**Background**

Restaurants and canteens carry meals from kitchen to table all day on open trolleys, where food cools and can be touched. They need an enclosed cabinet delivery robot: a self-driving cabinet on a wheeled base that staff load, send off from a screen and meet again empty. Customers' ceilings already carry infrared position labels.

**Goals**

- Three levels, each for one 440 x 345 mm serving tray with food up to 180 mm high and 10 kg in all.
- Access from both ends. One end opens by itself for the guest. Staff can see from outside what is aboard.
- Speed 1 m/s. Ramps of 1:12 and door sills of 8 mm, fully loaded.
- Eight hours on a charge at 60 W average draw, from a 48 V supply.

**Constraints**

- Turns round and serves in a 750 mm aisle. No taller than 1,350 mm. No more than 75 kg empty.
- Stops from full speed within 0.6 m on a level floor, loaded. An emergency stop must work without software, and the robot must stand on the ramp without power.
- Watches at least 200 degrees ahead at shin height, and halts on touch in front and behind.
- The leading edge of a self-closing door pushes a hand with no more than 30 N.
- Half a litre of spilt soup must not reach the electrics. Indoor use, wiped daily.
- One person can change the battery with hand tools.
- 300 robots a year. The maker is a sheet-metal and assembly shop. It can pay for moulds up to 750 mm long, and robots are put together by hand on benches.

## Design

## What the aisle and the ramp ask

I size the drive at the limits: 75 kg empty plus 30 kg of food, 105 kg. A 1:12 ramp pulls back with 105 x 9.81/12 = 86 N. Rolling resistance of 1.5% adds 15 N, so the tyres must push 101 N.

The aisle decides the plan. The base is 440 x 536 mm, or 478 x 572 mm over bumpers and caps.

| Choice | Taken | Rejected, and why |
|---|---|---|
| Drive axle | Mid-length: the cabinet's corners sweep a 669 mm circle | 180 mm towards one end: 979 mm, too wide for the aisle |
| Wheel mounting | Sprung arms between four castors | Rigid axle: at a ramp's foot the middle must drop 8 mm, so the driven wheels would hang |
| Doors | Pairs of leaves, 200 mm each | One 400 mm leaf: 286 mm behind centre plus 650 mm ahead is 936 mm. The pair needs 739 mm |
| Body | Slot-profile frame under a sheet hood | Moulded shell: 900 mm high, beyond the 750 mm mould limit |

## Keeping the driven wheels on the floor

Each 170 mm hub-motor wheel sits on a milled arm, 110 mm behind its pivot. A 3.1 N/mm spring, compressed 31 mm, pushes the arm's tail with 95 N at 152 mm. That gives 95 x 152/110 = 131 N, and with the wheel unit's own weight about 170 N on each tyre. Food loads the castors, not the springs.

In the 8 mm dip at a ramp's foot the spring relaxes by 11 mm and leaves about 120 N a tyre. At friction 0.6 two tyres hold 144 N, above the 101 N needed. The arms trail, so driving adds load to the tyres.

| Axis | Needed | Available |
|---|---|---|
| Wheel, climbing | 101 x 0.085/2 = 4.3 N m | 5 N m rated, 12 peak |
| Wheel, parked on the ramp | 86 x 0.085/2 = 3.7 N m | 6 N m spring-applied brake |
| Wheel speed at 1 m/s | 112 rpm | direct drive, no reducer |
| Front door crank | 1.9 N m, where the belt slips | 1.8 N m motor x 3 = 5.4 N m |

At full bump a tyre carries about 240 N, 39 mm outside the arm. The arm's two bushes, 21 mm apart, take 240 x 39/21 = 450 N each, or 5 MPa on 10 x 9 mm; the motor's peak thrust nearly doubles that. Filled nylon bears about 20 MPa, so plain plastic bushes will do.

Two dowels locate each pivot fork. The rear one sits in a round hole. The front one sits in a slot that is free lengthwise and close across, so it sets the wheel's toe without demanding an exact pitch.

## A gap for the lidar, posts for the cabinet

Scanning at shin height needs a clear slit, so the cabinet stands 28 mm above the base on four steel posts. The posts neck down to 16 mm there. From the lidar near the front edge, the front pair leaves about 229 degrees free.

Depth cameras look out through the base and the front header. A third camera reads the ceiling labels through a dark roof window.

## Doors that give way

Clear polycarbonate panes show the food at both ends. The rear pair opens by hand and shuts on magnets.

Each front leaf has a worm gear motor, a flat belt from a 22 to a 66 mm pulley, an 80 mm crank and a 140 mm link. The belt is the safety element: it slips at about 1.9 N m on the crank. On the nearly shut leaf the link's levers are 60 and 27 mm, so the leaf gets 4.2 N m, or 21 N at its edge 202 mm out. A rigid gear drive would pass on the full 5.4 N m, about 60 N. Since the belt may slip, sensors on leaf and crank end each stroke, not the motor's encoder.

## Three levels and a spilt bowl

Tray surfaces lie at 340, 572 and 818 mm. The shelves are 3 mm aluminium on side ledges. With 100 N over a 348 mm span they sag 0.85 mm; 2 mm sheet would sag 2.9 mm.

The floor mat is a silicone pan, 18 mm deep, with a flared rim against the side linings. A pan 6 mm deep would hold half a litre only while empty and level: with a tray in it there would be room for less than 0.4 litre, and on a ramp soup would run over onto the seals below. So the tray stands on eleven ribs as high as the rim and slides out over it, while soup runs under the tray and through gaps in the ribs. On the ramp, with a sixth lost to the ribs, the pan keeps 383 x 216 x 18/2 x 0.83 = 0.62 litre. Below it, the service hatch has a foam seal, the lidar a rubber seal, and the cable holes 10 mm collars.

## Pieces, materials and processes at 300 a year

| Pieces | Material | Process and what it asks |
|---|---|---|
| Chassis, brackets, battery box, bumper beams | Mild steel | Laser and bend; one thickness a piece |
| Swing arms | Aluminium 6061 | Milled in three set-ups |
| Posts; hinge and pivot pins | Free-cutting steel; stainless | Turned from bar |
| Cabinet frame | Aluminium 6063 | Slot profile, sawn, then tapped or drilled |
| Deck, floor, ceiling, shelves | Aluminium 5052 | Laser; the deck also bent |
| Hood | Aluminium 5052, 2 mm | One blank, rolled at four corners |
| Base covers | ABS, 3 mm | Ends bent hot, sides routed, top vacuum formed |
| End caps, bumper caps, screen housing, window rims | ABS | Injection moulded, drafted; the longest is 688 mm, which leaves 31 mm of steel at each end of a 750 mm mould, for the toolmaker to confirm |
| Door leaves | PC, aluminium | Routed pane, laser-cut frame, extruded stile |
| Bumpers; mats | EPDM; silicone | Compression moulded |

Bought are the hub motors with brakes, castors, dampers, gear motors, belts, battery, motor driver, computers, cameras, lidar and switches.

## Power, leads and the stop loop

Eight hours at 60 W take 480 Wh; a 48 V, 12 Ah pack holds 576 Wh. It hangs between the wheels, low down.

The stop button opens a 12 V loop that alone feeds the wheel brakes, the drive switch, the driver's enable and the door bridges' switch. No program stands in between. Tape switches in both bumpers are read separately, so the robot may back off from the side that was hit.

A power trunk and a network cable cross the lidar gap beside the rear posts and climb between lining and hood, one on each side. Wheel leads rise through grommets behind the axle.

## Building it and getting back in

1. Chassis with castors, forks, towers and posts; then wheel units, electronics, battery and bumpers.
2. Side frames, end covers and top cover; deck and cabinet frame.
3. Linings, ledges, and the ceiling with its door drives and boards as one tray. Trunk and network cable are plugged in through the open hatchway before the hatch slides in.
4. Hood, jambs, floor and shelves; doors, end caps and panels; side covers last.

For service the ceiling tray comes down on slack leads. Fuses are reached by lifting the floor plate and drawing the hatch out through the lidar gap.

## Check against the brief

| Target | Verdict |
|---|---|
| Three trays, food 180 mm high | Met: 208 mm over the tray's floor at the top level, the lowest |
| 10 kg a level | Met: shelf stress 7 MPa, and the sheet yields at about 160 |
| Both ends open, one by itself, food visible | Met |
| 1 m/s, 1:12 ramp | Met: 4.3 of 5 N m |
| 8 mm sill, loaded | To be tested: with 390 N on the front castors a standing start may ask 300 N, and the motors' peak is 282 N, so navigation backs off and takes sills with a run-up, at 0.5 m/s, where 105 kg carry 13 J and the lift takes 3 J |
| Eight hours | Met at 60 W while the pack keeps 83% of its capacity, then it must be changed; the draw is to be measured |
| 750 mm aisle | Turning met: 669 mm. Serving across the aisle to be tested: 739 mm with the front pair open leaves only 11 mm for parking errors. If that is too little, it must serve standing along the aisle, where the open leaves span under 600 mm |
| 1,350 mm height | Met: 1,214 mm |
| 75 kg empty | To be weighed; specified at 60 kg |
| Stop in 0.6 m | To be tested: 141 N on 105 kg gives 0.37 m, plus 0.1 m while the brakes close. It needs friction of 0.6 |
| Emergency stop, power-off parking | Met: hard-wired loop; 3.7 of 6 N m |
| 200 degrees ahead | Met: 229 |
| Halt on touch | Met at the bumpers, 28 to 54 mm up, but from full speed the robot rolls on about 0.47 m: navigation must slow down near people, and the push on a leg be measured; a table edge that meets the cabinet higher up is left to the cameras. Behind there are none: navigation reverses only over floor it has just driven, or into a charging dock that stands clear of tables |
| 30 N at the door edge | To be tested: 21 N by calculation, but belt friction varies |
| Half a litre spilt | Not met yet: on the ramp the pan keeps 0.62 litre by calculation, tray and all, but a full stop tilts soup by about 1:7 for a moment, and at that slope there is room for only 0.38 litre, so rim and ribs must grow from 18 to 22 mm |
| Battery change | Met, but slow: 28 screws, all for hex keys, and a 3.7 kg pack |
| Wiped daily | Not shown: polycarbonate, acrylic and ABS craze under some cleaners, so the customers' own must be tried on them |

Weak spots, with what is still open:

- Nearer the hinge a closing leaf pushes harder, about 60 N at 70 mm; the brief's 30 N are for the leading edge. The buyer must say whether that may stand; if not, the belt must slip at half the torque.
- The base's sides between the bumpers do not sense touch. Navigation does not turn the robot while the lidar sees a leg within the 669 mm circle.
- Braking at the motors' 12 N m peak may pitch an empty robot by about a degree on the best grip, an estimate still to be tested. If it does, the driver must cap the braking torque.
- Changing the battery means taking off both side covers, the front cover, bumper and strap, and unplugging the pack through the hatch, under the floor plate.

The rules for speed, sills, reversing and turns still have to be written into navigation's program, and no robot meets guests without them.

Next: deepen the floor mat, then try it with soup spilt at each level, on the ramp and in a full stop; it holds up the model's release.

design.py (build123d, millimetres) builds the pieces and their assembly, and ends with product, the parts list, where each made piece names the folder of its shop programs. Its other words: bodies: what moves as one, the first standing still; joins: how the copies of a body hold; joints: a tree, each at 0 in the pose drawn; stops: copies that meet at the end of a range; loops: pins that close a linkage; couples: gears, screws, belts and cables; rolls: how it runs on the floor; springs: their two ends; order: each copy with the way it comes from, and how far; show: about six seconds of the product at work; along: threaded on before the wire is fixed; carries: the load of its use; yearly: how many are made in a year; spec: the ratings, loads, sizes and flows of such a product; drives: what moves each axis; tools: tool points with their payload; harnesses: wires and cables with their ends, holds and runs, cut to length. Part 1 of 4:

FILE: design.py
"""Enclosed cabinet delivery robot: three load levels behind four clear doors, on a sprung differential-drive base."""

import functools
import math

from build123d import *


# Cabinet skin
CAB_W, CAB_D, CAB_H, CAB_R, CAB_Z = 440, 516, 900, 62, 235
CAB_TOP, CAB_MID = CAB_Z + CAB_H, CAB_Z + CAB_H / 2
HEADER_H = 85  # header and sill alike
BEVEL_W, BEVEL_D = 7, 8  # chamfer round both door faces
HOOD_T, HOOD_Y, HOOD_LIP_X = 2, CAB_D / 2 - BEVEL_D, 128
HOOD_SCREW, HOOD_SLOT, HOOD_DROP = (140, 180), (9, 4.5), 2  # the hood slides on that much low, and its screws draw it up
SILL_Z, HEADER_Z = CAB_Z + HEADER_H, CAB_TOP - HEADER_H
CAP_WALL, CAP_SPIGOT, CAP_PLAY, CAP_WINDOW = 3, 9, 0.7, (96, 46)
PANEL_T, PANEL_INSET, HEADER_SCREW, SILL_SCREW, SILL_CORNER_SCREW = 2, 9, (184, 52), (133, 44), (184, 22)
EYE_UP, EYE_SLOT = 40, (78, 20)  # depth camera slot in the header
STOP_PLATE, STOP_OPENING = (90, 38, 3), 44  # the stop button's collar is sunk into the rear header
STOP_COLLAR_H, STOP_H, STOP_HEAD_T = 17, 32, 9.5  # latched, its head still stands clear of the panel, to be gripped and twisted free
WINDOW_Z, WINDOW_RUN, RIM_R, SLIT_R, RIM_WALL, RIM_H, WINDOW_T = 694, 600, 44, 19, 2.5, 3, 3
RIM_OPENING, RIM_SCREWS = 38, [(y, z) for y in (-32, 32) for z in (-280, 0, 280)]
ROOF_WINDOW_Y, ROOF_WINDOW_D = 10, 84
ROOF_BUTTONS, BUTTON_D = [(143, -212), (0, 150)], 22
SCREEN_W, SCREEN_L, SCREEN_T, SCREEN_R, SCREEN_TILT, SCREEN_FOOT, SCREEN_WALL, BEZEL_T = 186, 116, 17, 12, 43, 74, 3, 3
GLASS, LCD, ACTIVE, GLASS_MID = (176, 106, 1.5), (165, 98, 3.5), (154, 86), 59
SCREEN_SCREWS = [(x, y) for x in (-74, 74) for y in (26, 60)]
DISPLAY_POSTS = [(-63, 44), (63, 44)]
SCREEN_HOLE_Y, SCREEN_HOLE = 52, (34, 28)

# Cabinet frame of 20 x 20 slot 6 profile
PROFILE, SLOT_W, SLOT_LIP, SLOT_DEPTH, CORE_D, CORE_TAP, HEAD_SEAT = 20, 6.2, 1.6, 6, 4.2, 15, 9
FRAME_X, FRAME_Y, SIDE_RAIL_X = 206, 225, 185  # the uprights stand 2 clear of the hood
WALL_X, FACE_Y, INNER_Y = FRAME_X - PROFILE / 2, FRAME_Y + PROFILE / 2, FRAME_Y - PROFILE / 2
DECK_T, DECK_W, DECK_Z, DECK_SCREW_XS, DECK_OPENING = 5, 304, CAB_Z + HOOD_T, (-110, 0, 110), (190, 256, 12)
BULKHEAD_T, BULKHEAD_W, BULKHEAD_FOOT, BULKHEAD_SCREW_X = 3, 419, 20.7, 130
PLATE_T, PLATE_W, PLATE_SCREW_X = 3, 387, 168  # floor, shelves and ceiling
FLOOR_Z, BAY_Z = SILL_Z - PLATE_T, HEADER_Z + PLATE_T
RAIL_ZS = (FLOOR_Z - PROFILE / 2, BAY_Z + PROFILE / 2)
LINER_T, CLINCH_HOLE = 2, 5.4

# Load levels
LEDGE_ZS, LEDGE, LEDGE_T, LEDGE_L, LEDGE_DROP = (566, 812), 20, 3, 468, 11.5
SHELF_D, NOTCH, SHELF_SCREW = 480, (158, 36), (182, 170)
MAT_T, MAT_BACK, RIB_W, RIB_H, RIB_PITCH, RIBS = 3, 9, 4, 1, 8, 47
FLOOR_MAT_D, MAT_RIM, MAT_FLARE = 486, (2, 20), 2  # the floor mat is a pan that keeps half a litre on the ramp
DEEP_RIB, RIB_GAP, RIB_GAP_YS = (6, 4, 18, 32, 11), 20, range(-210, 211, 140)  # its ribs, as high as its rim: foot, crest, height, pitch, number
TRAY, DISH_D, DISH_Y = (345, 440, 16), 240, -95

# Doors
HINGE_X, HINGE_Y = 204, 250
HINGE_PIN, HINGE_PIN_L, HINGE_COLLAR, DOOR_SWING = 8, 10, (11, 1), 110
DOOR_H = 725
DOOR_MID = SILL_Z + HINGE_COLLAR[1] + 1 + DOOR_H / 2  # the flange of its lower bush stands on the pin's collar
LEAF_X = (2, 196)  # from the centre line
PANE_T, BORDER_T, BORDER = 4, 4, (12, 20, 16)  # border: meeting side, hinge side, top and bottom
PANE_TAPE = 0.5
BORDER_Y = HINGE_Y - 1
PANE_Y, LEAF_T = BORDER_Y + PANE_TAPE + (PANE_T + BORDER_T) / 2, BORDER_T + PANE_TAPE + PANE_T
LEAF_BACK = BORDER_Y - BORDER_T / 2
STILE_R, STILE_FLANGE, STILE_SCREW_X, STILE_SCREW_ZS = 7.5, (24, 2.5), 17, range(-340, 341, 170)
JAMB_GAP, JAMB_FOOT, JAMB_SCREW_ZS = 2.25, 3, (-320, 0, 320)
TOP_RAIL_Z = 1040
PULL_X, PULL_L, PULL_OUT, PULL_PITCH, BAR_T = 75, 124, 22, 92, 8
SENSOR_X, SENSOR_D, SENSOR_L, SENSOR_MAGNET = 8, 6, 38, (6, 3)
# Catch magnets hold the rear doors, the worms the front ones. A catch magnet gives 0.5 mT at the sensor, which switches at 3.
CATCH_X, CATCH_Z, CATCH_MAGNET = 42, TOP_RAIL_Z - 6.5, (8, 4)
STAY_POST, STAY_W, STAY_TAIL, STAY_SLEEVE_D, STAY_SLEEVE_L = (112, 206), 15, 14, 6, 7  # stays of the rear doors

# Drive of the front doors
LUG_X, LUG_BACK, LUG_PITCH, LUG_EAR = 134, 12, 26, 6.5
CRANK_X, CRANK_Y, CRANK_R, LINK_L, LINK_T, LINK_PIN = 136, -165, 80, 140, 3, 5
CRANK_W, BUFFER_AT, BUFFER_D, BUFFER_L, BUFFER_CORE_D, BUFFER_CORE_L = 18, 40, 20, 13, 8, 11
OPEN_SENSOR_AT, OPEN_SENSOR_D, OPEN_SENSOR_L = 42, 8, 25
DOOR_MOTOR_X, MOTOR_HOLES, MOTOR_MID = 58, (30, 48), 11
SHAFT_D, SHAFT_L, SHAFT_PIN_ZS = 8, 50, (4, 45)
CRANK_Z = TOP_RAIL_Z - BAR_T / 2
HOUSING_D, HOUSING_UP, HOUSING_DOWN, HOUSING_PCD = 18, 11, 7.5, 32
PULLEY_Z = BAY_Z + HOUSING_UP + 1
BIG_PULLEY_D, SMALL_PULLEY_D, BELT_W, BELT_T, BELT_Z = 66, 22, 8, 1, PULLEY_Z + 6
BRACKET_H, BRACKET_T, BRACKET_SPAN, BRACKET_FEET = 28, 2.5, 76, (46, 100)

# Base skin
BASE_W, BASE_D, BASE_R, SKIRT_Z, SKIRT_TOP, BASE_TOP, COVER_T = 440, 536, 88, 28, 195, 207, 3
CORNER_X, CORNER_Y = BASE_W / 2 - BASE_R, BASE_D / 2 - BASE_R
SEAM_Y, TOP_BEVEL = 177, (12, 8)
SIDE_SCREW_Y, SIDE_SCREW_ZS, END_SCREW_ANGLE, END_SCREW_ZS = 165, (115, 185), 10, (101, 185)
ROUNDEL_D = 92
OVAL_Z, OVAL, GRILLE_Z = 146, (90, 36), 116
LAMP_X, LAMP_ANGLE, LAMP_Z, LAMP_H, LENS_T = 114, 45, 79, 24, 4
BUMPER_OUT, BUMPER_H, BUMPER_END_Y, BUMPER_CAP_L, BUMPER_CAP_SCREW, TONGUE = 18, 26, 132, 42, 12, (56, 2, 9)
BUMPER_R, BEAD_R, BEAD_OUT, BUMPER_CAP_WALL = 9, 1.5, 0.8, 2
BUMPER_LEAN = 3  # of its ends and notches, where the mould's halves shut on each other
COVER_FOOT = SKIRT_Z + BUMPER_H + 0.5

# Behind the bumpers, from the inside out: beam, the rubber's back wall, rail, tape switch, rib
BEAM_T, BEAM_H, BEAM_UP, BEAM_LEGS = 4, 27, 2, (50, 28)  # legs: at the end, at the side
BEAM_END_SCREW, BEAM_SIDE_SCREW = (81, 246), (196, 148)
BUMPER_BACK, BUMPER_WALL, RAIL_T, RAIL_H, RAIL_SCREW_XS, RAIL_SCREW_Y = 2.5, 2, 4, 20, (-120, -40, 40, 120), 160
TAPE_T, TAPE_H, TAPE_GAP, TAPE_LEAD_X, TAPE_SLEEVE = 3, 18, 0.3, 60, (6, 12.5)
BUMPER_NOTCH = (TAPE_SLEEVE[0] + 1.5, BUMPER_H / 2 + 4)  # width at the top, height
RAIL_OUT = BUMPER_BACK - COVER_T  # from the skirt's face
TAPE_OUT = RAIL_OUT + RAIL_T

# Chassis
CHASSIS_Z, CHASSIS_T, CHASSIS_INSET = 100, 6, 9
CHASSIS_TOP = CHASSIS_Z + CHASSIS_T
WHEEL_D, WHEEL_W, TRACK, HUB_D, AXLE_D, AXLE_FLATS = 170, 42, 380, 136, 16, 14
AXLE_Z = WHEEL_D / 2
ARM_X, ARM_W, PIVOT_Y, PIVOT_Z, PIVOT_D, ARM_SWING = 151, 30, -110, 78, 10, 6.2  # trailing arms: driving loads the tyres, braking holds the body down
CLAMP_HOLES, CLAMP_T, CLAMP_TAP = (16, 28), 8, 16  # the cap bears on the axle alone; its screws take 3 N m
FORK_T, FORK_W, FORK_GAP, BOLT_PITCH = 5, 36, 32.6, 18
FORK_NOSE, FORK_SCREW_YS, FORK_DOWEL_YS, FORK_DOWEL = 42, (0, -24), (11, -35), (4, 10)  # from the pivot
FORK_SLOT = (FORK_DOWEL[0] + 2, FORK_DOWEL[0] + 0.05)  # for the front dowel: free along the pair, 0.06 degrees of toe across it
DAMPER_Y, DAMPER_LOW, DAMPER_L, DAMPER_STROKE, DAMPER_SEATS, DAMPER_SLEEVE = 42, 80, 104, 16.5, (17, 12), 12
SPRING_D, SPRING_WIRE, SPRING_COILS, SPRING_FREE = 26, 2.5, 10, 106
SPRING_L = DAMPER_L - sum(DAMPER_SEATS)
TOWER_X, TOWER_W, TOWER_T, TOWER_SCREW_IN = ARM_X - ARM_W / 2, 44, 6, 20
TOWER_H = BASE_TOP - COVER_T - CHASSIS_TOP
CASTOR, CASTOR_D, CASTOR_W, CASTOR_TRAIL, CASTOR_HOLES, CASTOR_T = (140, 192), 75, 22, 25, 54, 2.5
POST, POST_D, POST_NECK = (100, 150), 20, 16
SIDE_FRAME_T, SIDE_FOOT_X, SIDE_FOOT_YS = 2, 201, (109, 131)
BATTERY, BATTERY_LEAD, BOX_T, BOX_DEPTH, BOX_SCREW = (143, 243, 65), (-58, 5), 2, 66, (86, 100)
STRAP, STRAP_SCREW, PAD_T, PAD_SQUEEZED = (130, 62, 3), (45, 146), 6, 4
LID, LID_SCREW = (188, 268, 3), (86, 120)
HATCH, HATCH_OPENING, HATCH_SEAL_T, HATCH_SCREWS = (192, 278, 10), (164, 254, 8), 1.5, [(x, y) for x in (-89, 89) for y in (-112, 0, 112)]
LIDAR_Y, LIDAR_Z, LIDAR_D, LIDAR_HOLES = -205, 180, 56, 46
MAST_Y, MAST_T, MAST_SCREW = -246, 2, (45, -226)
CAMERA, CAMERA_HOLES = (90, 25, 16), 70
SPEAKER_X, SPEAKER_Z, SPEAKER_HOLES = 22, 121, 24
DRIVER_Y, DRIVER, DRIVER_HOLES = 205, (150, 97, 31), (140, 70)
RESISTOR_AT, RESISTOR, RESISTOR_HOLES = (-128, 236), (68, 26, 14), 58
COMPUTER_Y, COMPUTER, COMPUTER_HOLES = -84, (136, 86, 36), (126, 60)
SCREEN_PC_AT, SCREEN_PC, SCREEN_PC_HOLES = (-110, 70), (120, 80, 22), (110, 56)
CONTACT_ZS, CONTACT, CONTACT_NOSE, CONTACT_HOLES, CONTACT_SCREW = (67, 85), (64, 8, 5), (76, 36), 36, (38, 250)
REAR_Y = BASE_D / 2 - COVER_T
SWITCH_X, SOCKET_X, SWITCH_Z = -45, 45, 170
CHASSIS_GROMMETS = [(108, 100), (-108, 100), (40, 145), (-40, 145), (86, -212)]
TRUNK, TRUNK_D, GROMMET_D, COLLAR_H = (100, 180), 25, 16, 10  # the trunk holes lie beside the electrics, and their collars keep spills out

# Boards: length, width, place on the lid or the ceiling
BOARD_T, BOARD_HOLE_IN, STANDOFF_H = 1.6, 5, 8
POWER_BOARD, CONTROL_BOARD, HEAD_BOARD = (150, 84, 0, 84), (80, 56, 5, 0), (110, 80, 100, 70)
LAMP_BOARD, LAMP_BOARD_AT, LAMP_BOARD_TURN, LAMP_BOARD_HOLES, LAMP_BOARD_DROP = (64, 56), (149, -246), 18, 48, 5.5

SIDES = (1, -1)
UP, DOWN, RIGHT, LEFT, FRONT, BACK = (0, 0, 1), (0, 0, -1), (1, 0, 0), (-1, 0, 0), (0, -1, 0), (0, 1, 0)
CUT, KEEP = Mode.SUBTRACT, Mode.INTERSECT
STANDING = (Align.CENTER, Align.CENTER, Align.MIN)


def at(x, y, z, up=UP, along=None):
    """A place whose z axis points up, and whose x axis points along."""
    return Location(Plane((x, y, z), along or (RIGHT if abs(up[0]) < 1e-9 else (-up[1], up[0], 0)), up))


def four(x, y):
    return [(i * x, j * y) for j in (-1, 1) for i in SIDES]


def both(x, y):
    return [(s * x, y) for s in SIDES]


def grid(pitch, x=0, y=0):
    return [(x + i, y + j) for i, j in four(pitch[0] / 2, pitch[1] / 2)]


def polar(r, angle, x=0, y=0):
    return x + r * math.cos(math.radians(angle)), y + r * math.sin(math.radians(angle))


def board_holes(board):
    return grid((board[0] - 2 * BOARD_HOLE_IN, board[1] - 2 * BOARD_HOLE_IN), *board[2:])


def block(xs, ys, zs, mode=Mode.ADD):
    with Locations((sum(xs) / 2, sum(ys) / 2, sum(zs) / 2)):
        Box(*(abs(b - a) for a, b in (xs, ys, zs)), mode=mode)


def rod(d, length, start=(0, 0, 0), way=UP, mode=Mode.ADD):
    with Locations(at(*start, way)):
        Cylinder(d / 2, length, align=STANDING, mode=mode)


def holes(d, points, plane=Plane.XY):
    with Locations(*[plane.location * Pos(*p) for p in points]):
        Cylinder(d / 2, 3 * CAB_H, mode=CUT)


def rounded(w, h, r, plane=Plane.XY, centre=(0, 0)):
    with BuildSketch(plane, mode=Mode.PRIVATE) as sketch:
        with Locations(centre):
            RectangleRounded(w, h, r)
    return sketch.sketch


def oval(length, width, plane=Plane.XY, centre=(0, 0), turn=0):
    with BuildSketch(plane, mode=Mode.PRIVATE) as sketch:
        with Locations(centre):
            SlotOverall(length, width, rotation=turn)
    return sketch.sketch


def outline(points, plane=Plane.XY):
    """A polygon; a third number on a corner is its radius."""
    if sum(a[0] * b[1] - a[1] * b[0] for a, b in zip(points, points[1:] + points[:1])) < 0:
        points = points[::-1]
    with BuildSketch(plane, mode=Mode.PRIVATE) as sketch:
        Polygon(*[p[:2] for p in points], align=None)
        for x, y, r in (p for p in points if len(p) == 3):
            fillet(sketch.vertices().sort_by_distance((x, y, 0))[0], r)
    return sketch.sketch


def folded(path, t, plane, r=None):
    """Section of sheet t thick whose middle follows path, bent square with the inside radius r."""
    ways = [(Vector(b) - Vector(a)).normalized() for a, b in zip(path, path[1:])]
    faces = {1: [], -1: []}
    for point, before, after in zip(path, ways[:1] + ways, ways + ways[-1:]):
        turn = before.cross(after).Z
        for side, face in faces.items():
            corner = Vector(point) + Vector(UP).cross(before + after if turn else before) * side * t / 2
            face.append((corner.X, corner.Y) + (((r or t) + t * (turn * side < 0),) if turn else ()))
    return outline(faces[1] + faces[-1][::-1], plane)


def corners_of(room):
    """The sharp edges of a room that is open at z = 0, without those of its rim."""
    normals = {}
    for face in room.faces().sort_by(Axis.Z)[1:]:
        for edge in face.edges():
            normals.setdefault(edge, []).append(face.normal_at(edge @ 0.5))
    return [edge for edge, pair in normals.items() if pair[0].dot(pair[-1]) < 0.99]


def base_plan(inset, z=0):
    return rounded(BASE_W - 2 * inset, BASE_D - 2 * inset, BASE_R - inset, Plane.XY.offset(z))


def header_face(inset, z=0):
    return rounded(CAB_W - 2 * inset, 2 * (HEADER_H - inset), CAB_R - inset, Plane.XY.offset(z))


def slit(r, plane=Plane.XY, centre=(0, 0)):
    return oval(WINDOW_RUN + 2 * r, 2 * r, plane, centre, 90)


def end_screw(side, end, z, r=BASE_R):
    """Place and outward direction of a screw in the rounded corner of the base."""
    x, y = polar(1, END_SCREW_ANGLE)
    return (side * (CORNER_X + r * x), end * (CORNER_Y + r * y), z), (side * x, end * y, 0)


def lamp_seat(side):
    """The edge of the chassis that a lamp board is screwed to."""
    x, y = polar(1, LAMP_BOARD_TURN)
    return at(side * LAMP_BOARD_AT[0], LAMP_BOARD_AT[1], CHASSIS_Z + CHASSIS_T / 2, (side * y, -x, 0), (x, side * y, 0))


def lug_at(swing):
    """Where the pin in the front right leaf's lug is while that door stands open by the angle."""
    return Vector(LUG_X - HINGE_X, LUG_Y + HINGE_Y).rotate(Axis.Z, swing) + (HINGE_X, -HINGE_Y)


def crank_angle(swing=0):
    """Direction of the right-hand crank while its door stands open by that angle."""
    dx, dy, _ = lug_at(swing) - (CRANK_X, CRANK_Y)
    reach = math.hypot(dx, dy)
    return math.degrees(math.atan2(dy, dx) - math.acos((CRANK_R**2 + reach**2 - LINK_L**2) / (2 * CRANK_R * reach)))


LUG_Y = LUG_BACK - LEAF_BACK
CRANK_PIN = polar(CRANK_R, crank_angle(), CRANK_X, CRANK_Y)
CRANK_BUFFER = polar((CRANK_W + BUFFER_D) / 2, crank_angle(DOOR_SWING) + 90, *polar(BUFFER_AT, crank_angle(DOOR_SWING), CRANK_X, CRANK_Y))
CRANK_BUFFERS = [(s * CRANK_BUFFER[0], CRANK_BUFFER[1]) for s in SIDES]
OPEN_SENSORS = both(*polar(OPEN_SENSOR_AT, crank_angle(DOOR_SWING), CRANK_X, CRANK_Y))
STAY_POSTS = both(*STAY_POST)[::-1]
HOUSING_SCREWS = [polar(HOUSING_PCD / 2, a, s * CRANK_X, CRANK_Y) for s in SIDES for a in (90, 210, 330)]
BRACKETS = [(DOOR_MOTOR_X, CRANK_Y + MOTOR_MID), (-DOOR_MOTOR_X, CRANK_Y + MOTOR_MID), (0, ROOF_WINDOW_Y)]
BRACKET_SCREWS = [p for b in BRACKETS for p in grid(BRACKET_FEET, *b)]
SCREEN_PC_SCREWS = grid(SCREEN_PC_HOLES, *SCREEN_PC_AT)
CASTOR_SCREWS = [p for c in four(*CASTOR) for p in grid((CASTOR_HOLES, CASTOR_HOLES), *c)]
FORK_SCREWS, FORK_DOWELS = ([p for y in ys for p in both(ARM_X, PIVOT_Y + y)] for ys in (FORK_SCREW_YS, FORK_DOWEL_YS))
BEAM_SCREWS = four(*BEAM_END_SCREW) + four(*BEAM_SIDE_SCREW)
STRAP_Y, STRAP_SCREWS = -BATTERY[1] / 2 - PAD_SQUEEZED, four(*STRAP_SCREW)[:2]
RESISTOR_SCREWS = [(RESISTOR_AT[0] + s * RESISTOR_HOLES / 2, RESISTOR_AT[1]) for s in SIDES]
TOWER_SCREWS = grid((2 * (TOWER_X - TOWER_SCREW_IN), BOLT_PITCH), 0, DAMPER_Y)
SIDE_FEET = [p for y in SIDE_FOOT_YS for p in four(SIDE_FOOT_X, y)]
MAST_SCREWS = [(s * MAST_SCREW[0], MAST_SCREW[1]) for s in SIDES]
TRUNK_HOLES = [(s * TRUNK[0], TRUNK[1]) for s in SIDES]


# ---------------------------------------------------------------- chassis and suspension


def make_chassis_plate():
    with BuildPart() as plate:
        extrude(base_plan(CHASSIS_INSET), CHASSIS_T)
        extrude(rounded(BATTERY[0] + 9, BATTERY[1] - 10, 3), CHASSIS_T, mode=CUT)  # its ends keep the pack down
        well, wheel, arm, tail = WHEEL_D / 2 + 7, (TRACK - WHEEL_W) / 2 - 6, TOWER_X - TOWER_T - 2, DAMPER_Y + 22
        for s in SIDES:
            opening = [(BASE_W, -well), (arm, -well, 6), (arm, tail, 6), (wheel, tail, 6), (wheel, well, 6), (BASE_W, well)]
            extrude(outline([(s * p[0], *p[1:]) for p in opening]), CHASSIS_T, mode=CUT)
            with Locations(Pos(0, 0, -CHASSIS_Z) * lamp_seat(s)):
                Box(140, 20, 30, align=STANDING, mode=CUT)
                for x in SIDES:
                    rod(2.5, 8, (x * LAMP_BOARD_HOLES / 2, 0, 0), DOWN, CUT)
        holes(6, CASTOR_SCREWS)
        holes(5.5, BEAM_SCREWS)
        holes(6.6, TOWER_SCREWS + FORK_SCREWS)
        holes(FORK_DOWEL[0], FORK_DOWELS)  # 4 H7
        holes(9, four(*POST))
        holes(5, four(*BOX_SCREW) + four(*LID_SCREW) + SIDE_FEET + MAST_SCREWS + STRAP_SCREWS)
        holes(4, grid(DRIVER_HOLES, 0, DRIVER_Y) + four(*CONTACT_SCREW)[2:] + RESISTOR_SCREWS)
        holes(GROMMET_D, CHASSIS_GROMMETS)
    return plate.part


def fork_slot():
    return oval(*FORK_SLOT, centre=(0, FORK_DOWEL_YS[1]), turn=90)


def make_pivot_fork():
    x, y, top = (FORK_GAP + FORK_T) / 2, FORK_W / 2, CHASSIS_Z - PIVOT_Z
    with BuildPart() as fork:
        extrude(folded([(-x, -14), (-x, top - FORK_T / 2), (x, top - FORK_T / 2), (x, -14)], FORK_T, Plane.XZ), FORK_NOSE, both=True)
        extrude(outline([(-FORK_NOSE, top), (-FORK_NOSE, 0), (-10, -13, 20), (y, -13, 12), (y, top)], Plane.YZ), FORK_GAP, both=True, mode=KEEP)
        holes(PIVOT_D, [(0, 0)], Plane.YZ)
        holes(6, [(0, v) for v in FORK_SCREW_YS])
        holes(FORK_DOWEL[0], [(0, FORK_DOWEL_YS[0])])  # 4 H7: the rear dowel places the fork
        extrude(fork_slot(), top, mode=CUT)  # the front dowel sets the wheel's toe
    return fork.part


ARM_AXLE = (PIVOT_Y, AXLE_Z - PIVOT_Z)  # in the arm, whose origin is its pivot and whose y points ahead
ARM_EYE = (PIVOT_Y - DAMPER_Y, DAMPER_LOW - PIVOT_Z)
ARM_TOP, ARM_BOSS, ARM_SLOT = 13, 12, (12.4, 16)


def arm_side(plane=Plane.YZ):
    axle, tail = ARM_AXLE[0], ARM_EYE[0] - ARM_BOSS
    return outline([(ARM_BOSS, ARM_TOP, 11), (tail, ARM_TOP, 10), (tail, -9, 10), (axle - 18, -14, 40), (axle + 24, -14, 40), (ARM_BOSS, -ARM_BOSS, 11)], plane)


def make_swing_arm():
    with BuildPart() as arm:
        extrude(arm_side(), ARM_W / 2, both=True)
        holes(PIVOT_D + 2, [(0, 0)], Plane.YZ)  # 12 H7 for the bushes
        chamfer([e for e in arm.edges().filter_by(GeomType.CIRCLE) if e.is_closed], 0.4)
        seat = (AXLE_D + 0.1) / 2
        block((-ARM_W, ARM_W), (ARM_AXLE[0] - seat, ARM_AXLE[0] + seat), (ARM_AXLE[1] - AXLE_FLATS / 2, ARM_TOP), CUT)
        for p in grid(CLAMP_HOLES, 0, ARM_AXLE[0]):
            rod(6, CLAMP_TAP, (*p, ARM_TOP), DOWN, CUT)
        extrude(rounded(ARM_SLOT[0], 60, 5.5, centre=(0, ARM_EYE[0] + ARM_SLOT[1] - 30)), ARM_W, both=True, mode=CUT)
        holes(8, [ARM_EYE], Plane.YZ)
    return arm.part


def make_axle_cap():
    with BuildPart() as cap:
        extrude(rounded(ARM_W, CLAMP_HOLES[1] + 14, 4), CLAMP_T)
        holes(6.6, grid(CLAMP_HOLES))
    return cap.part


PIVOT_PIN = (PIVOT_D, FORK_GAP + 2 * FORK_T + 0.6, 8, 1.1)  # diameter, grip, groove for a DIN 6799 clip
DAMPER_PIN = (8, ARM_W + 0.2, 6, 0.8)


def pin_profile(d, grip, groove, width):
    r, head, end = d / 2 - 0.02, d / 2 + 2, grip + 4
    return [(0, -2), (head - 0.5, -2), (head, -1.5), (head, 0), (r, 0), (r, grip), (groove / 2, grip), (groove / 2, grip + width), (r, grip + width), (r, end - 0.8), (r - 0.8, end), (0, end)]


def make_pivot_pin():
    with BuildPart() as pin:
        revolve(outline(pin_profile(*PIVOT_PIN), Plane.XZ).faces(), Axis.Z)
    return pin.part


def make_damper_pin():
    with BuildPart() as pin:
        revolve(outline(pin_profile(*DAMPER_PIN), Plane.XZ).faces(), Axis.Z)
    return pin.part


def make_spring_tower():
    half, reach = TOWER_T / 2, TOWER_SCREW_IN + 15
    with BuildPart() as tower:
        extrude(folded([(-reach, half), (-half, half), (-half, TOWER_H - half), (-reach, TOWER_H - half)], TOWER_T, Plane.XZ), TOWER_W / 2, both=True)
        fillet(tower.edges().filter_by(Axis.Z).group_by(Axis.X)[0], 4)
        for s in SIDES:
            rod(6, TOWER_T, (-TOWER_SCREW_IN, s * BOLT_PITCH / 2, 0), UP, CUT)
            rod(4, TOWER_T, (-TOWER_SCREW_IN, s * BOLT_PITCH / 2, TOWER_H), DOWN, CUT)
        holes(8.4, [(0, DAMPER_LOW + DAMPER_L - CHASSIS_TOP)], Plane.YZ)
    return tower.part


def make_suspension_spring():  # the room that its coils take
    with BuildPart() as spring:
        rod(SPRING_D, SPRING_L)
        rod(SPRING_D - 2 * SPRING_WIRE, SPRING_L, mode=CUT)
    return spring.part


POST_H, POST_TAP = DECK_Z - CHASSIS_TOP, 16


def make_post():
    r, neck = POST_D / 2, POST_NECK / 2
    with BuildPart() as post:  # the top cover lies on its shoulder
        revolve(outline([(0, 0), (r - 0.5, 0), (r, 0.5), (r, TOWER_H), (neck, TOWER_H), (neck, POST_H - 0.5), (neck - 0.5, POST_H), (0, POST_H)], Plane.XZ).faces(), Axis.Z)
        rod(8, POST_TAP, mode=CUT)
        rod(8, POST_TAP, (0, 0, POST_H), DOWN, CUT)
    return post.part


def make_side_frame():
    t, low, top = SIDE_FRAME_T, END_SCREW_ZS[0] - 9, SKIRT_TOP - 1
    x, foot = BASE_W / 2 - COVER_T - t / 2, (SIDE_FOOT_YS[0] - 10, SIDE_FOOT_YS[1] + 10)
    wing = polar(2 * BASE_R, END_SCREW_ANGLE + 7, CORNER_X, CORNER_Y)
    with BuildPart() as frame:
        extrude(base_plan(COVER_T, low), top - low)
        extrude(base_plan(COVER_T + t), top, mode=CUT)
        extrude(outline([(CORNER_X, CORNER_Y), wing, (wing[0], -wing[1]), (CORNER_X, -CORNER_Y)]), top, mode=KEEP)
        extrude(rounded(2 * foot[0], 2 * (top - 22), 25, Plane.YZ), BASE_W, mode=CUT)  # wheel arch
        extrude(rounded(2 * foot[1] + 12, 2 * (CHASSIS_TOP + 8), 2, Plane.YZ), BASE_W, mode=CUT)
        extrude(rounded(2 * BEAM_SIDE_SCREW[1] + BEAM_LEGS[1] + 6, 2 * (CHASSIS_Z + 3), 2, Plane.YZ), BASE_W, mode=CUT)  # room for the bumper beams
        for y in (foot[1], -foot[0]):
            extrude(folded([(x, CHASSIS_TOP + 10), (x, CHASSIS_TOP + t / 2), (SIDE_FOOT_X - 9, CHASSIS_TOP + t / 2)], t, Plane.XZ.offset(-y)), foot[1] - foot[0])
        holes(5.5, SIDE_FEET)
        holes(CLINCH_HOLE, [(s * SIDE_SCREW_Y, z) for s in SIDES for z in SIDE_SCREW_ZS], Plane.YZ)
        for end in SIDES:
            for z in END_SCREW_ZS:
                rod(CLINCH_HOLE, 10, *end_screw(1, end, z, BASE_R - 10), CUT)
    return frame.part


def make_battery_box():  # open at the front, where the pack slides out
    half, x, y = BOX_T / 2, (BATTERY[0] + 1 + BOX_T) / 2, (BATTERY[1] + BOX_T) / 2
    floor = half - BOX_DEPTH
    with BuildPart() as box:
        extrude(folded([(-LID[0] / 2, half), (-x, half), (-x, floor), (x, floor), (x, half), (LID[0] / 2, half)], BOX_T, Plane.XZ), y - 5, both=True)
        extrude(folded([(0, floor), (y, floor), (y, -6)], BOX_T, Plane.YZ), x - 5, both=True)
        holes(5.5, four(*BOX_SCREW))
    return box.part


def make_battery_strap():
    (width, high, t), screws = STRAP, [(x, y - STRAP_Y) for x, y in STRAP_SCREWS]
    with BuildPart() as strap:
        extrude(folded([(screws[0][1] - 9, -t / 2), (-t / 2, -t / 2), (-t / 2, -high)], t, Plane.YZ), width / 2, both=True)
        holes(5.5, screws)
    return strap.part


def make_battery_lid():
    with BuildPart() as lid:
        extrude(rounded(*LID[:2], 8), LID[2])
        holes(5.5, four(*LID_SCREW) + four(*BOX_SCREW))
        holes(4.2, board_holes(POWER_BOARD) + board_holes(CONTROL_BOARD))
        holes(3, grid(COMPUTER_HOLES, 0, COMPUTER_Y))
        extrude(rounded(34, 44, 6, centre=BATTERY_LEAD), LID[2], mode=CUT)  # two fingers reach the pack's plug
    return lid.part


def make_battery_pad():
    with BuildPart() as pad:
        extrude(rounded(STRAP[0] - 10, STRAP[1] - 22, 4), PAD_T)
    return pad.part


def make_sensor_bracket():
    half, top, lidar = MAST_T / 2, LIDAR_Z - CHASSIS_TOP, LIDAR_Y - MAST_Y
    with BuildPart() as bracket:
        extrude(folded([(30, half), (half, half), (half, top - 16)], MAST_T, Plane.YZ), 55, both=True)
        extrude(folded([(half, top - 20), (half, top - half), (lidar + 32, top - half)], MAST_T, Plane.YZ), 32, both=True)
        holes(5.5, [(x, y - MAST_Y) for x, y in MAST_SCREWS])
        for p in grid((LIDAR_HOLES, LIDAR_HOLES), 0, lidar):
            rod(3.4, top, (*p, 0), UP, CUT)
            rod(10, MAST_T, (*p, 0), UP, CUT)  # way for the driver
        holes(3.4, [(s * CAMERA_HOLES / 2, OVAL_Z - CHASSIS_TOP) for s in SIDES], Plane.XZ)
        holes(3.4, [(s * SPEAKER_X + k * SPEAKER_HOLES / 2, SPEAKER_Z - CHASSIS_TOP) for s in SIDES for k in SIDES], Plane.XZ)
        holes(8, [(s * SPEAKER_X, SPEAKER_Z - CHASSIS_TOP) for s in SIDES], Plane.XZ)
        extrude(rounded(22, 14, 3, Plane.XZ, (0, OVAL_Z - CHASSIS_TOP)), 5, both=True, mode=CUT)
    return bracket.part


def make_contact_block():
    mid = sum(CONTACT_ZS) / 2 - CHASSIS_Z
    with BuildPart() as body:
        extrude(rounded(2 * CONTACT_SCREW[0] + 16, 23, 3, centre=(0, -12)), -6)
        block((-CONTACT_NOSE[0] / 2, CONTACT_NOSE[0] / 2), (-6, 4), (mid - CONTACT_NOSE[1] / 2, mid + CONTACT_NOSE[1] / 2))
        for s in SIDES:
            extrude(outline([(-6, -6), (-22, -6), (-6, -38)], Plane.YZ.offset(s * 30)), 1.5, both=True)
            rod(4.5, 6, (s * CONTACT_SCREW[0], CONTACT_SCREW[1] - REAR_Y, 0), DOWN, CUT)
        for z in CONTACT_ZS:
            extrude(oval(CONTACT[0] + 0.5, CONTACT[1] + 0.5, Plane.XZ.offset(-4), (0, z - CHASSIS_Z)), 3, mode=CUT)
            holes(4.5, [(s * CONTACT_HOLES / 2, z - CHASSIS_Z) for s in SIDES], Plane.XZ)
    return body.part


def make_charging_strip():
    with BuildPart() as strip:
        extrude(oval(*CONTACT[:2]), CONTACT[2])
        holes(4, [(s * CONTACT_HOLES / 2, 0) for s in SIDES])
    return strip.part


# ---------------------------------------------------------------- base covers


@functools.cache
def end_cover():
    with BuildPart() as cover:
        extrude(base_plan(0, COVER_FOOT), SKIRT_TOP - COVER_FOOT)
        extrude(base_plan(COVER_T), SKIRT_TOP, mode=CUT)
        split(bisect_by=Plane.XZ.offset(SEAM_Y))
        for s in SIDES:
            for z in END_SCREW_ZS:
                rod(4.5, 20, *end_screw(s, -1, z, BASE_R - 10), CUT)
    return cover.part


def lamp_plan(gap, z):
    """The stretch of the corner that a lamp takes, seen from the corner's centre."""
    return outline([(LAMP_X - CORNER_X + gap, 0), (0, 0), polar(2 * BASE_R, LAMP_ANGLE - 90 - math.degrees(gap / BASE_R)), (LAMP_X - CORNER_X + gap, -2 * BASE_R)], Plane.XY.offset(z))


LAMPS = [Location((s * CORNER_X, -CORNER_Y, LAMP_Z), (0, 90 - 90 * s, 0)) for s in SIDES]


def make_front_cover():
    with BuildPart() as cover:
        add(end_cover())
        for lamp in LAMPS:
            extrude(lamp * lamp_plan(0, 0), LAMP_H / 2, both=True, mode=CUT)
        extrude(oval(OVAL[0] - 10, OVAL[1] - 10, Plane.XZ, (0, OVAL_Z)), BASE_D, mode=CUT)
        holes(3, [(6 * i + 3 * abs(j), GRILLE_Z + 5.5 * j) for j in (-1, 0, 1) for i in range(-4, 5 - abs(j))], Plane.XZ)
    return cover.part


def make_rear_cover():
    with BuildPart() as cover:
        add(end_cover(), rotation=(0, 0, 180))
        extrude(rounded(CONTACT_NOSE[0] + 2, sum(CONTACT_ZS) + CONTACT_NOSE[1] + 2, 2, Plane.XZ), -BASE_D, mode=CUT)
        holes(23.2, [(SWITCH_X, SWITCH_Z)], Plane.XZ)
        holes(16.2, [(SOCKET_X, SWITCH_Z)], Plane.XZ)
    return cover.part


SIDE_COVER_L, GROOVE, ROUNDEL_BAR = 2 * SEAM_Y - 0.6, (2.5, 0.8), (AXLE_Z - 2, AXLE_Z + 24)
BUMPER_CAP_HOLES = [(s * (BUMPER_END_Y - BUMPER_CAP_SCREW), SKIRT_Z + BUMPER_H / 2) for s in SIDES]
SIDE_COVER_HOLES = [(s * SIDE_SCREW_Y, z) for s in SIDES for z in SIDE_SCREW_ZS]


def make_side_cover():
    notch, step = BUMPER_END_Y - 1.5, COVER_FOOT + 0.5
    half = [(notch, SKIRT_Z), (notch, step, 3.2), (SIDE_COVER_L / 2, step), (SIDE_COVER_L / 2, SKIRT_TOP)]
    with BuildPart() as cover:
        extrude(outline(half + [(-p[0], *p[1:]) for p in half[::-1]]), COVER_T)
        with BuildSketch(Plane.XY.offset(COVER_T)):  # roundel over the wheel's hub
            with Locations((0, AXLE_Z)):
                Circle((ROUNDEL_D + GROOVE[0]) / 2)
                Circle((ROUNDEL_D - GROOVE[0]) / 2, mode=CUT)
            with Locations((0, sum(ROUNDEL_BAR) / 2)):
                SlotCenterToCenter(ROUNDEL_BAR[1] - ROUNDEL_BAR[0], GROOVE[0], rotation=90)
        extrude(amount=-GROOVE[1], mode=CUT)
        holes(4.5, SIDE_COVER_HOLES)
        holes(3.2, BUMPER_CAP_HOLES)
    return cover.part


TOP_SLOPE = math.degrees(math.atan2(*TOP_BEVEL))
TOP_COVER_HOLES = {LIDAR_D + 4: [(0, LIDAR_Y)], TRUNK_D: TRUNK_HOLES, POST_NECK + 1: four(*POST)}


def top_cover_form(depth):
    """The room under the top cover, down to depth below its flat."""
    edge = TOP_BEVEL[0] + COVER_T * math.tan(math.radians(90 - TOP_SLOPE) / 2)
    lip = COVER_T - 0.15  # the sheet thins as it is drawn down
    drop = (edge - lip) * TOP_BEVEL[1] / TOP_BEVEL[0]
    with BuildPart() as form:
        extrude(base_plan(lip, -drop), drop, taper=TOP_SLOPE)
        extrude(base_plan(lip - (depth - drop) * math.tan(math.radians(3)), -depth), depth - drop, taper=3)
    return form.part


def make_top_cover():
    with BuildPart() as cover:
        extrude(base_plan(0, COVER_T - TOP_BEVEL[1]), TOP_BEVEL[1], taper=TOP_SLOPE)
        extrude(base_plan(0, COVER_T - TOP_BEVEL[1]), SKIRT_TOP + 0.4 - BASE_TOP + TOP_BEVEL[1])
        fillet([edge for level in cover.edges().filter_by(Plane.XY).group_by(Axis.Z)[1:] for edge in level], COVER_T + 1)
        add(top_cover_form(12), mode=CUT)
        for d, points in TOP_COVER_HOLES.items():
            holes(d, points)
        holes(4.5, TOWER_SCREWS)
        extrude(rounded(*HATCH_OPENING), COVER_T, mode=CUT)
        holes(4, HATCH_SCREWS)
    return cover.part


def make_hatch():  # unscrewed from the food bay, with the floor out, and drawn out through the lidar's gap
    with BuildPart() as hatch:
        extrude(rounded(*HATCH), COVER_T)
        holes(3.4, HATCH_SCREWS)
    return hatch.part


def make_hatch_seal():
    with BuildPart() as seal:
        extrude(rounded(*HATCH), HATCH_SEAL_T)
        extrude(rounded(*HATCH_OPENING), HATCH_SEAL_T, mode=CUT)
        holes(3.4, HATCH_SCREWS)
    return seal.part


def make_lamp_lens():
    inner = BASE_R - COVER_T
    with BuildPart() as lens:
        mid = inner + LENS_T / 2
        extrude(folded([(-BASE_R, -mid), (mid, -mid), (mid, BASE_R)], LENS_T, Plane.XY, inner), LAMP_H / 2 - 0.2, both=True)
        extrude(lamp_plan(0.2, 0), LAMP_H, both=True, mode=KEEP)
    return lens.part


def make_oval_window():
    with BuildPart() as window:
        extrude(oval(*OVAL), PANEL_T)
    return window.part


def band(out, t, z, high, short=4):
    """A strip t thick round the end of the base, whose inner face stands that far out from the skirt."""
    with BuildPart() as strip:
        extrude(base_plan(-out - t, z), high)
        extrude(base_plan(-out, z), high, mode=CUT)
        split(bisect_by=Plane.XZ.offset(BUMPER_END_Y + short))
    return strip.part


def rail_holes(d):
    holes(d, [(x, BUMPER_H / 2) for x in RAIL_SCREW_XS], Plane.XZ)
    holes(d, [(-RAIL_SCREW_Y, BUMPER_H / 2)], Plane.YZ)
    holes(TAPE_SLEEVE[0] + 1, [(TAPE_LEAD_X, BUMPER_H / 2)], Plane.XZ)


def make_bumper_beam():  # its end legs alone bear 1.1 kN
    x, y, top = BASE_W / 2 - COVER_T - BEAM_T / 2, REAR_Y - BEAM_T / 2, CHASSIS_Z - SKIRT_Z - BEAM_T / 2
    with BuildPart() as beam:
        add(band(-COVER_T - BEAM_T, BEAM_T, BEAM_UP, BEAM_H, 2))
        for s in SIDES:
            extrude(folded([(-y, BEAM_H), (-y, top), (18 - BEAM_END_SCREW[1], top)], BEAM_T, Plane.YZ.offset(s * BEAM_END_SCREW[0])), BEAM_LEGS[0] / 2, both=True)
            extrude(folded([(s * x, BEAM_H), (s * x, top), (s * (BEAM_SIDE_SCREW[0] - 14), top)], BEAM_T, Plane.XZ.offset(BEAM_SIDE_SCREW[1])), BEAM_LEGS[1] / 2, both=True)
        rail_holes(4.5)
        holes(5, BEAM_SCREWS)
    return beam.part


def make_bumper_rail():  # clamps the rubber to the beam and carries the tape switch
    with BuildPart() as rail:
        add(band(RAIL_OUT, RAIL_T, (BUMPER_H - RAIL_H) / 2, RAIL_H))
        rail_holes(4)
    return rail.part


def bumper_section(hollow):
    face, mid, hook = BUMPER_OUT - BEAD_OUT, BUMPER_H / 2, (BUMPER_H - RAIL_H) / 2
    inner, roof, rib, bead = face - BUMPER_WALL, BUMPER_H - BUMPER_WALL, TAPE_OUT + TAPE_T + TAPE_GAP, BUMPER_OUT - BEAD_R
    with BuildSketch(mode=Mode.PRIVATE) as section:
        add(outline([(-COVER_T, 0), (face, 0), (face, BUMPER_H, BUMPER_R), (-COVER_T, BUMPER_H, 1)]))
        with Locations((bead, 5), (bead, mid), polar(BUMPER_R + BEAD_OUT - BEAD_R, 45, face - BUMPER_R, BUMPER_H - BUMPER_R)):
            Circle(BEAD_R)
        if hollow:  # the face hangs on its thin roof, so that the rib takes a touch straight to the tape
            front = [(inner, 0), (inner, mid - 1.4, 0.5), (rib, mid - 1.1, 0.5), (rib, mid + 1.1, 0.5), (inner, mid + 1.4, 0.5), (inner, roof, BUMPER_R - BUMPER_WALL)]
            add(outline(front + [(RAIL_OUT, roof, 0.5), (RAIL_OUT, hook), (RAIL_OUT + 1, hook), (RAIL_OUT, 0)]), mode=CUT)
    return section.sketch


def bumper_body(hollow=False):
    x, y = BASE_W / 2, BASE_D / 2
    with BuildPart() as body:
        with BuildLine() as skirt:
            FilletPolyline((x, -BUMPER_END_Y), (x, -y), (-x, -y), (-x, -BUMPER_END_Y), radius=BASE_R)
        sweep(at(x, -BUMPER_END_Y, 0, FRONT) * bumper_section(hollow), skirt.line)
        split(bisect_by=Plane.XZ.offset(BUMPER_END_Y).rotated((BUMPER_LEAN, 0, 0)))
    return body.part


def bumper_notches():  # in the back wall, for the screws and the tape's lead
    back, (width, high) = COVER_T - BUMPER_BACK / 2, BUMPER_NOTCH
    with BuildPart() as notches:
        with Locations(*[(x, back - BASE_D / 2) for x in (*RAIL_SCREW_XS, TAPE_LEAD_X)], *both(BASE_W / 2 - back, -RAIL_SCREW_Y)):
            Cone(width / 2 + high * math.tan(math.radians(BUMPER_LEAN)), width / 2, high, align=STANDING)
    return notches.part


def make_bumper():
    with BuildPart() as bumper:
        add(bumper_body(hollow=True))
        add(bumper_notches(), mode=CUT)
    return bumper.part


TONGUE_Y = (BUMPER_H + TONGUE[1]) / 2 + 0.1


def bumper_cap_body(wall=0):
    length, high, half = BUMPER_CAP_L - wall, BUMPER_OUT + 1 - wall, BUMPER_H / 2 + TONGUE[1] + 0.5 - wall
    with BuildPart() as body:
        extrude(outline([(-half, 0), (half, 0), (half - 0.6, high, 9 - wall), (0.6 - half, high, 9 - wall)], Plane.YZ), BUMPER_CAP_L)
        extrude(outline([(wall, 0), (length, 0), (length - 7, high + 0.5, 22 - wall), (wall + 0.4, high + 0.5)], Plane.XZ), BUMPER_H, both=True, mode=KEEP)
        if wall:
            fillet(corners_of(body), wall / 2)
        for s in () if wall else SIDES:  # the bumper's end lies between two tongues
            extrude(rounded(TONGUE[0] + 1.5, TONGUE[1], 0.5, centre=((1.5 - TONGUE[0]) / 2, s * TONGUE_Y)), TONGUE[2], taper=1)
    return body.part


def make_bumper_cap():
    with BuildPart() as cap:
        add(bumper_cap_body())
        add(bumper_cap_body(BUMPER_CAP_WALL), mode=CUT)
        with Locations((BUMPER_CAP_SCREW, 0)):
            Cone(2.9, 3.1, BUMPER_OUT - 0.5, align=STANDING)
            Cone(1.22, 1.06, BUMPER_OUT - 2, align=STANDING, mode=CUT)
    return cap.part


# ---------------------------------------------------------------- cabinet frame and lining


def profile_section():
    h = PROFILE / 2
    slot = [(SLOT_W / 2, h), (SLOT_W / 2, h - SLOT_LIP), (5.5, h - SLOT_LIP), (5.5, 6.6), (2.9, h - SLOT_DEPTH)]
    with BuildSketch(mode=Mode.PRIVATE) as section:
        RectangleRounded(PROFILE, PROFILE, 1.5)
        with PolarLocations(0, 4):
            Polygon(*slot[::-1], *[(-x, y) for x, y in slot], align=None, mode=CUT)
        Circle(CORE_D / 2, mode=CUT)
    return section.sketch


def tapped_profile(length):
    with BuildPart() as bar:
        extrude(profile_section(), length / 2, both=True)
        for s in SIDES:
            rod(5, CORE_TAP, (0, 0, s * length / 2), (0, 0, -s), CUT)
    return bar.part


def make_upright():
    return tapped_profile(BAY_Z - FLOOR_Z)


def make_side_rail():
    return tapped_profile(2 * INNER_Y)


def make_cross_rail():
    with BuildPart() as rail:
        extrude(profile_section(), FRAME_X + PROFILE / 2 - 0.5, both=True)
        holes(5.5, [(0, s * FRAME_X) for s in SIDES], Plane.XZ)
        holes(5.5, [(0, s * SIDE_RAIL_X) for s in SIDES], Plane.YZ)
        for s in SIDES:  # the screws' heads bear on the core
            rod(HEAD_SEAT, SLOT_DEPTH, (0, PROFILE / 2, s * FRAME_X), FRONT, CUT)
            rod(HEAD_SEAT, SLOT_DEPTH, (PROFILE / 2, 0, s * SIDE_RAIL_X), LEFT, CUT)
    return rail.part


def make_deck():
    y, top = INNER_Y - DECK_T / 2, FLOOR_Z - 1 - DECK_Z
    with BuildPart() as deck:
        extrude(folded([(-y, top), (-y, DECK_T / 2), (y, DECK_T / 2), (y, top)], DECK_T, Plane.YZ, 6.5), DECK_W / 2, both=True)
        fillet(deck.edges().filter_by(Axis.Y).group_by(Axis.Z)[-1], 6)
        holes(5.5, [(x, RAIL_ZS[0] - DECK_Z) for x in DECK_SCREW_XS], Plane.XZ)
        holes(9, four(*POST))
        extrude(rounded(*DECK_OPENING), DECK_T, mode=CUT)
        for slot in four(*HOOD_SCREW):
            extrude(oval(*HOOD_SLOT, centre=slot), DECK_T, mode=CUT)
        holes(TRUNK_D, TRUNK_HOLES)
    return deck.part


def make_floor_plate():
    with BuildPart() as plate:
        extrude(rounded(PLATE_W, 2 * FACE_Y - 1, 2), PLATE_T)
        holes(5.5, four(PLATE_SCREW_X, FRAME_Y))
    return plate.part


CATCH_HOLE_Y, CATCH_HOLE = 202, (30, 22)  # the door sensors' leads rise here


def make_ceiling_plate():
    with BuildPart() as plate:
        extrude(rounded(PLATE_W, 2 * FACE_Y - 1, 2), PLATE_T)
        holes(5.5, four(PLATE_SCREW_X, FRAME_Y) + [(0, s * FRAME_Y) for s in SIDES])
        for s in SIDES:
            extrude(rounded(*CATCH_HOLE, 4, centre=(0, s * CATCH_HOLE_Y)), PLATE_T, mode=CUT)
        holes(HOUSING_D + 0.2, [(s * CRANK_X, CRANK_Y) for s in SIDES])
        holes(CLINCH_HOLE, HOUSING_SCREWS + BRACKET_SCREWS + SCREEN_PC_SCREWS + CRANK_BUFFERS + STAY_POSTS)
        holes(OPEN_SENSOR_D + 0.4, OPEN_SENSORS)
        holes(4.2, board_holes(HEAD_BOARD))
    return plate.part


def make_liner():  # the ledges clamp it; its ends stand behind the edges of floor and ceiling
    with BuildPart() as liner:
        extrude(rounded(2 * FACE_Y, BAY_Z - FLOOR_Z - 1, 2), LINER_T)
        extrude(slit(SLIT_R, centre=(0, WINDOW_Z - CAB_MID)), LINER_T, mode=CUT)
        holes(5.5, [(s * FRAME_Y, z - LEDGE_DROP - CAB_MID) for s in SIDES for z in LEDGE_ZS])
        holes(4, [(y, z + WINDOW_Z - CAB_MID) for y, z in RIM_SCREWS])
    return liner.part


def make_ledge():
    with BuildPart() as ledge:
        extrude(outline([(0, 0), (LEDGE, 0), (LEDGE, LEDGE_T), (LEDGE_T, LEDGE_T), (LEDGE_T, LEDGE), (0, LEDGE)]), LEDGE_L / 2, both=True)
        holes(5.5, [(LEDGE_DROP, s * FRAME_Y) for s in SIDES], Plane.YZ)
        holes(CLINCH_HOLE, [(WALL_X - LINER_T - SHELF_SCREW[0], s * SHELF_SCREW[1]) for s in SIDES], Plane.XZ)
    return ledge.part


def shelf_plan(back=0):
    x, y, notch = PLATE_W / 2, SHELF_D / 2 - back, NOTCH[0] / 2
    end = [(x, y, 4), (notch, y, 10), (notch - 6, y - NOTCH[1], 12), (6 - notch, y - NOTCH[1], 12), (-notch, y, 10), (-x, y, 4)]
    return outline(end + [(-x, -y, r) for x, y, r in end])


def make_shelf():
    with BuildPart() as shelf:
        extrude(shelf_plan(), PLATE_T)
        holes(4.5, four(*SHELF_SCREW))
    return shelf.part

def mat_ribs(length, foot=RIB_W, crest=RIB_W - 2 * RIB_H, high=RIB_H, pitch=RIB_PITCH, count=RIBS):
    low = MAT_T - RIB_H
    with BuildSketch(Plane.XZ.offset(-length / 2), mode=Mode.PRIVATE) as ribs:
        with GridLocations(pitch, 0, count, 1):
            Polygon((-foot / 2, low), (foot / 2, low), (crest / 2, low + high), (-crest / 2, low + high), align=None)
    extrude(ribs.sketch, length)


def make_shelf_mat():
    with BuildPart() as mat:
        extrude(shelf_plan(MAT_BACK), MAT_T - RIB_H)
        mat_ribs(SHELF_D)
        extrude(shelf_plan(MAT_BACK), MAT_T, mode=KEEP)
        holes(8, four(*SHELF_SCREW))  # the screws' heads keep it in place
    return mat.part


def floor_mat_body():
    wall, high = MAT_RIM
    with BuildPart() as body:  # the flared rim presses on the liners and catches what runs down them
        extrude(rounded(PLATE_W, FLOOR_MAT_D, 4), high, taper=-MAT_FLARE)
        extrude(rounded(PLATE_W - 2 * wall, FLOOR_MAT_D - 2 * wall, 4 - wall, Plane.XY.offset(MAT_T - RIB_H)), high, taper=-2.5 * MAT_FLARE, mode=CUT)
        mat_ribs(FLOOR_MAT_D, *DEEP_RIB)  # they carry the tray and brace the rim's ends
        for y in RIB_GAP_YS:  # soup runs across here
            block((-PLATE_SCREW_X, PLATE_SCREW_X), (y - RIB_GAP / 2, y + RIB_GAP / 2), (MAT_T - RIB_H, high + 1), CUT)
        with Locations(*four(PLATE_SCREW_X, FRAME_Y)):
            Cone(9.5, 7, MAT_T + 1.8, align=STANDING)  # caps over the floor's screws
    return body.part


def make_floor_mat():
    with BuildPart() as mat:
        add(floor_mat_body())
        with Locations(*four(PLATE_SCREW_X, FRAME_Y)):
            Cone(5.5, 5, MAT_T, align=STANDING, mode=CUT)
    return mat.part


def make_bulkhead():
    half, x, edge_z = BULKHEAD_T / 2, BULKHEAD_W / 2, PROFILE + 2
    ears = [(CLINCH_HOLE, *HEADER_SCREW), (CLINCH_HOLE, *SILL_SCREW), (3.4, CAMERA_HOLES / 2, EYE_UP)]
    edge = [(x, -1), (x, edge_z, 3)]
    for _, u, v in ears:
        edge += [(u + 11, edge_z, 3), (u + 11, v + 8, 6), (u - 11, v + 8, 6), (u - 11, edge_z, 3)]
    with BuildPart() as bulkhead:
        extrude(folded([(-BULKHEAD_FOOT, half), (-half, half), (-half, HEADER_H)], BULKHEAD_T, Plane.YZ), CAB_W / 2, both=True)
        extrude(outline(edge + [(-p[0], *p[1:]) for p in edge[::-1]], Plane.XZ), 30, both=True, mode=KEEP)
        holes(5.3, both(HINGE_X, FACE_Y - HINGE_Y))
        for d, u, v in [(5.5, BULKHEAD_SCREW_X, RAIL_ZS[1] - HEADER_Z), *ears]:
            holes(d, both(u, v), Plane.XZ)
    return bulkhead.part


def make_stop_plate():
    with BuildPart() as plate:
        extrude(rounded(*STOP_PLATE[:2], 5), STOP_PLATE[2])
        holes(22.3, [(0, 0)])  # IEC 60947-5-1 hole for the stop button
        holes(3, both(CAMERA_HOLES / 2, 0))
    return plate.part


# ---------------------------------------------------------------- cabinet skin


def make_hood():
    x, z = (CAB_W - HOOD_T) / 2, (CAB_H - HOOD_T) / 2
    roof = CAB_H / 2 - HOOD_T
    with BuildPart() as hood:
        extrude(folded([(HOOD_LIP_X, -z), (x, -z), (x, z), (-x, z), (-x, -z), (-HOOD_LIP_X, -z)], HOOD_T, Plane.XZ, CAB_R - HOOD_T), HOOD_Y, both=True)
        extrude(slit(RIM_OPENING, Plane.YZ, (0, WINDOW_Z - CAB_MID)), CAB_W, both=True, mode=CUT)
        rod(ROOF_WINDOW_D, HOOD_T, (0, ROOF_WINDOW_Y, roof), UP, CUT)
        for button in ROOF_BUTTONS:
            rod(BUTTON_D + 0.2, HOOD_T, (*button, roof), UP, CUT)
        for u, v in SCREEN_SCREWS:
            rod(CLINCH_HOLE, HOOD_T, (u, v - HOOD_Y, roof), UP, CUT)
        extrude(rounded(SCREEN_HOLE[0] + 4, SCREEN_HOLE[1] + 4, 8, Plane.XY.offset(roof), (0, SCREEN_HOLE_Y - HOOD_Y)), HOOD_T, mode=CUT)
        for nut in four(*HOOD_SCREW):
            rod(CLINCH_HOLE, HOOD_T, (*nut, -roof), DOWN, CUT)
    return hood.part


@functools.cache
def end_cap_body():
    """The end cap before it is hollowed: chamfered rim, recess for the panel, spigot into the hood."""
    with BuildPart() as body:
        extrude(header_face(0), BEVEL_D, taper=math.degrees(math.atan2(BEVEL_W, BEVEL_D)))
        extrude(header_face(HOOD_T + CAP_PLAY), -CAP_SPIGOT, taper=4)
        extrude(header_face(PANEL_INSET, BEVEL_D), -PANEL_T, mode=CUT)
        split(bisect_by=Plane.ZX)
    return body.part


def make_end_cap():
    inside, seat = BEVEL_D - PANEL_T - CAP_WALL, FACE_Y + BULKHEAD_T - HOOD_Y
    with BuildPart() as cap:
        add(end_cap_body())
        extrude(header_face(5.2, -CAP_SPIGOT), CAP_SPIGOT, taper=1, mode=CUT)
        extrude(header_face(5.6), inside, taper=45, mode=CUT)
        block((-BULKHEAD_W / 2 - 0.5, BULKHEAD_W / 2 + 0.5), (0, BULKHEAD_T + 0.5), (0, BEVEL_D), CUT)  # room for the bulkhead's foot
        for s in SIDES:
            block((s * (HINGE_X - 6), s * (BULKHEAD_W / 2 + 0.5)), (0, BULKHEAD_T + 6), (0, BEVEL_D), CUT)  # and for the hinge screws
        extrude(rounded(*CAP_WINDOW, 4, centre=(0, EYE_UP)), BEVEL_D, mode=CUT)
        with Locations(*[(*p, seat) for p in both(*HEADER_SCREW) + both(*SILL_SCREW)]):
            Cone(4.3, 4.55, inside - seat, align=STANDING)
            Cone(2.45, 2.25, BEVEL_D - seat, align=STANDING, mode=CUT)
        with Locations(*[(*p, inside - 6) for p in both(*SILL_CORNER_SCREW)]):
            Cone(3.1, 3.25, 6, align=STANDING)
            Cone(1.2, 1.05, 12, align=STANDING, mode=CUT)
    return cap.part


def face_panel(screw):
    with BuildPart() as panel:
        extrude(header_face(PANEL_INSET + 0.2), PANEL_T)
        split(bisect_by=Plane.ZX)
        holes(4.5, both(*screw))
    return panel.part


def make_sill_panel():
    with BuildPart() as panel:
        add(face_panel(SILL_SCREW))
        holes(3.4, both(*SILL_CORNER_SCREW))
    return panel.part


def make_front_header_panel():
    with BuildPart() as panel:
        add(face_panel(HEADER_SCREW))
        extrude(oval(*EYE_SLOT, centre=(0, EYE_UP)), PANEL_T, mode=CUT)
    return panel.part


def make_rear_header_panel():
    with BuildPart() as panel:
        add(face_panel(HEADER_SCREW))
        holes(STOP_OPENING, [(0, EYE_UP)])
    return panel.part
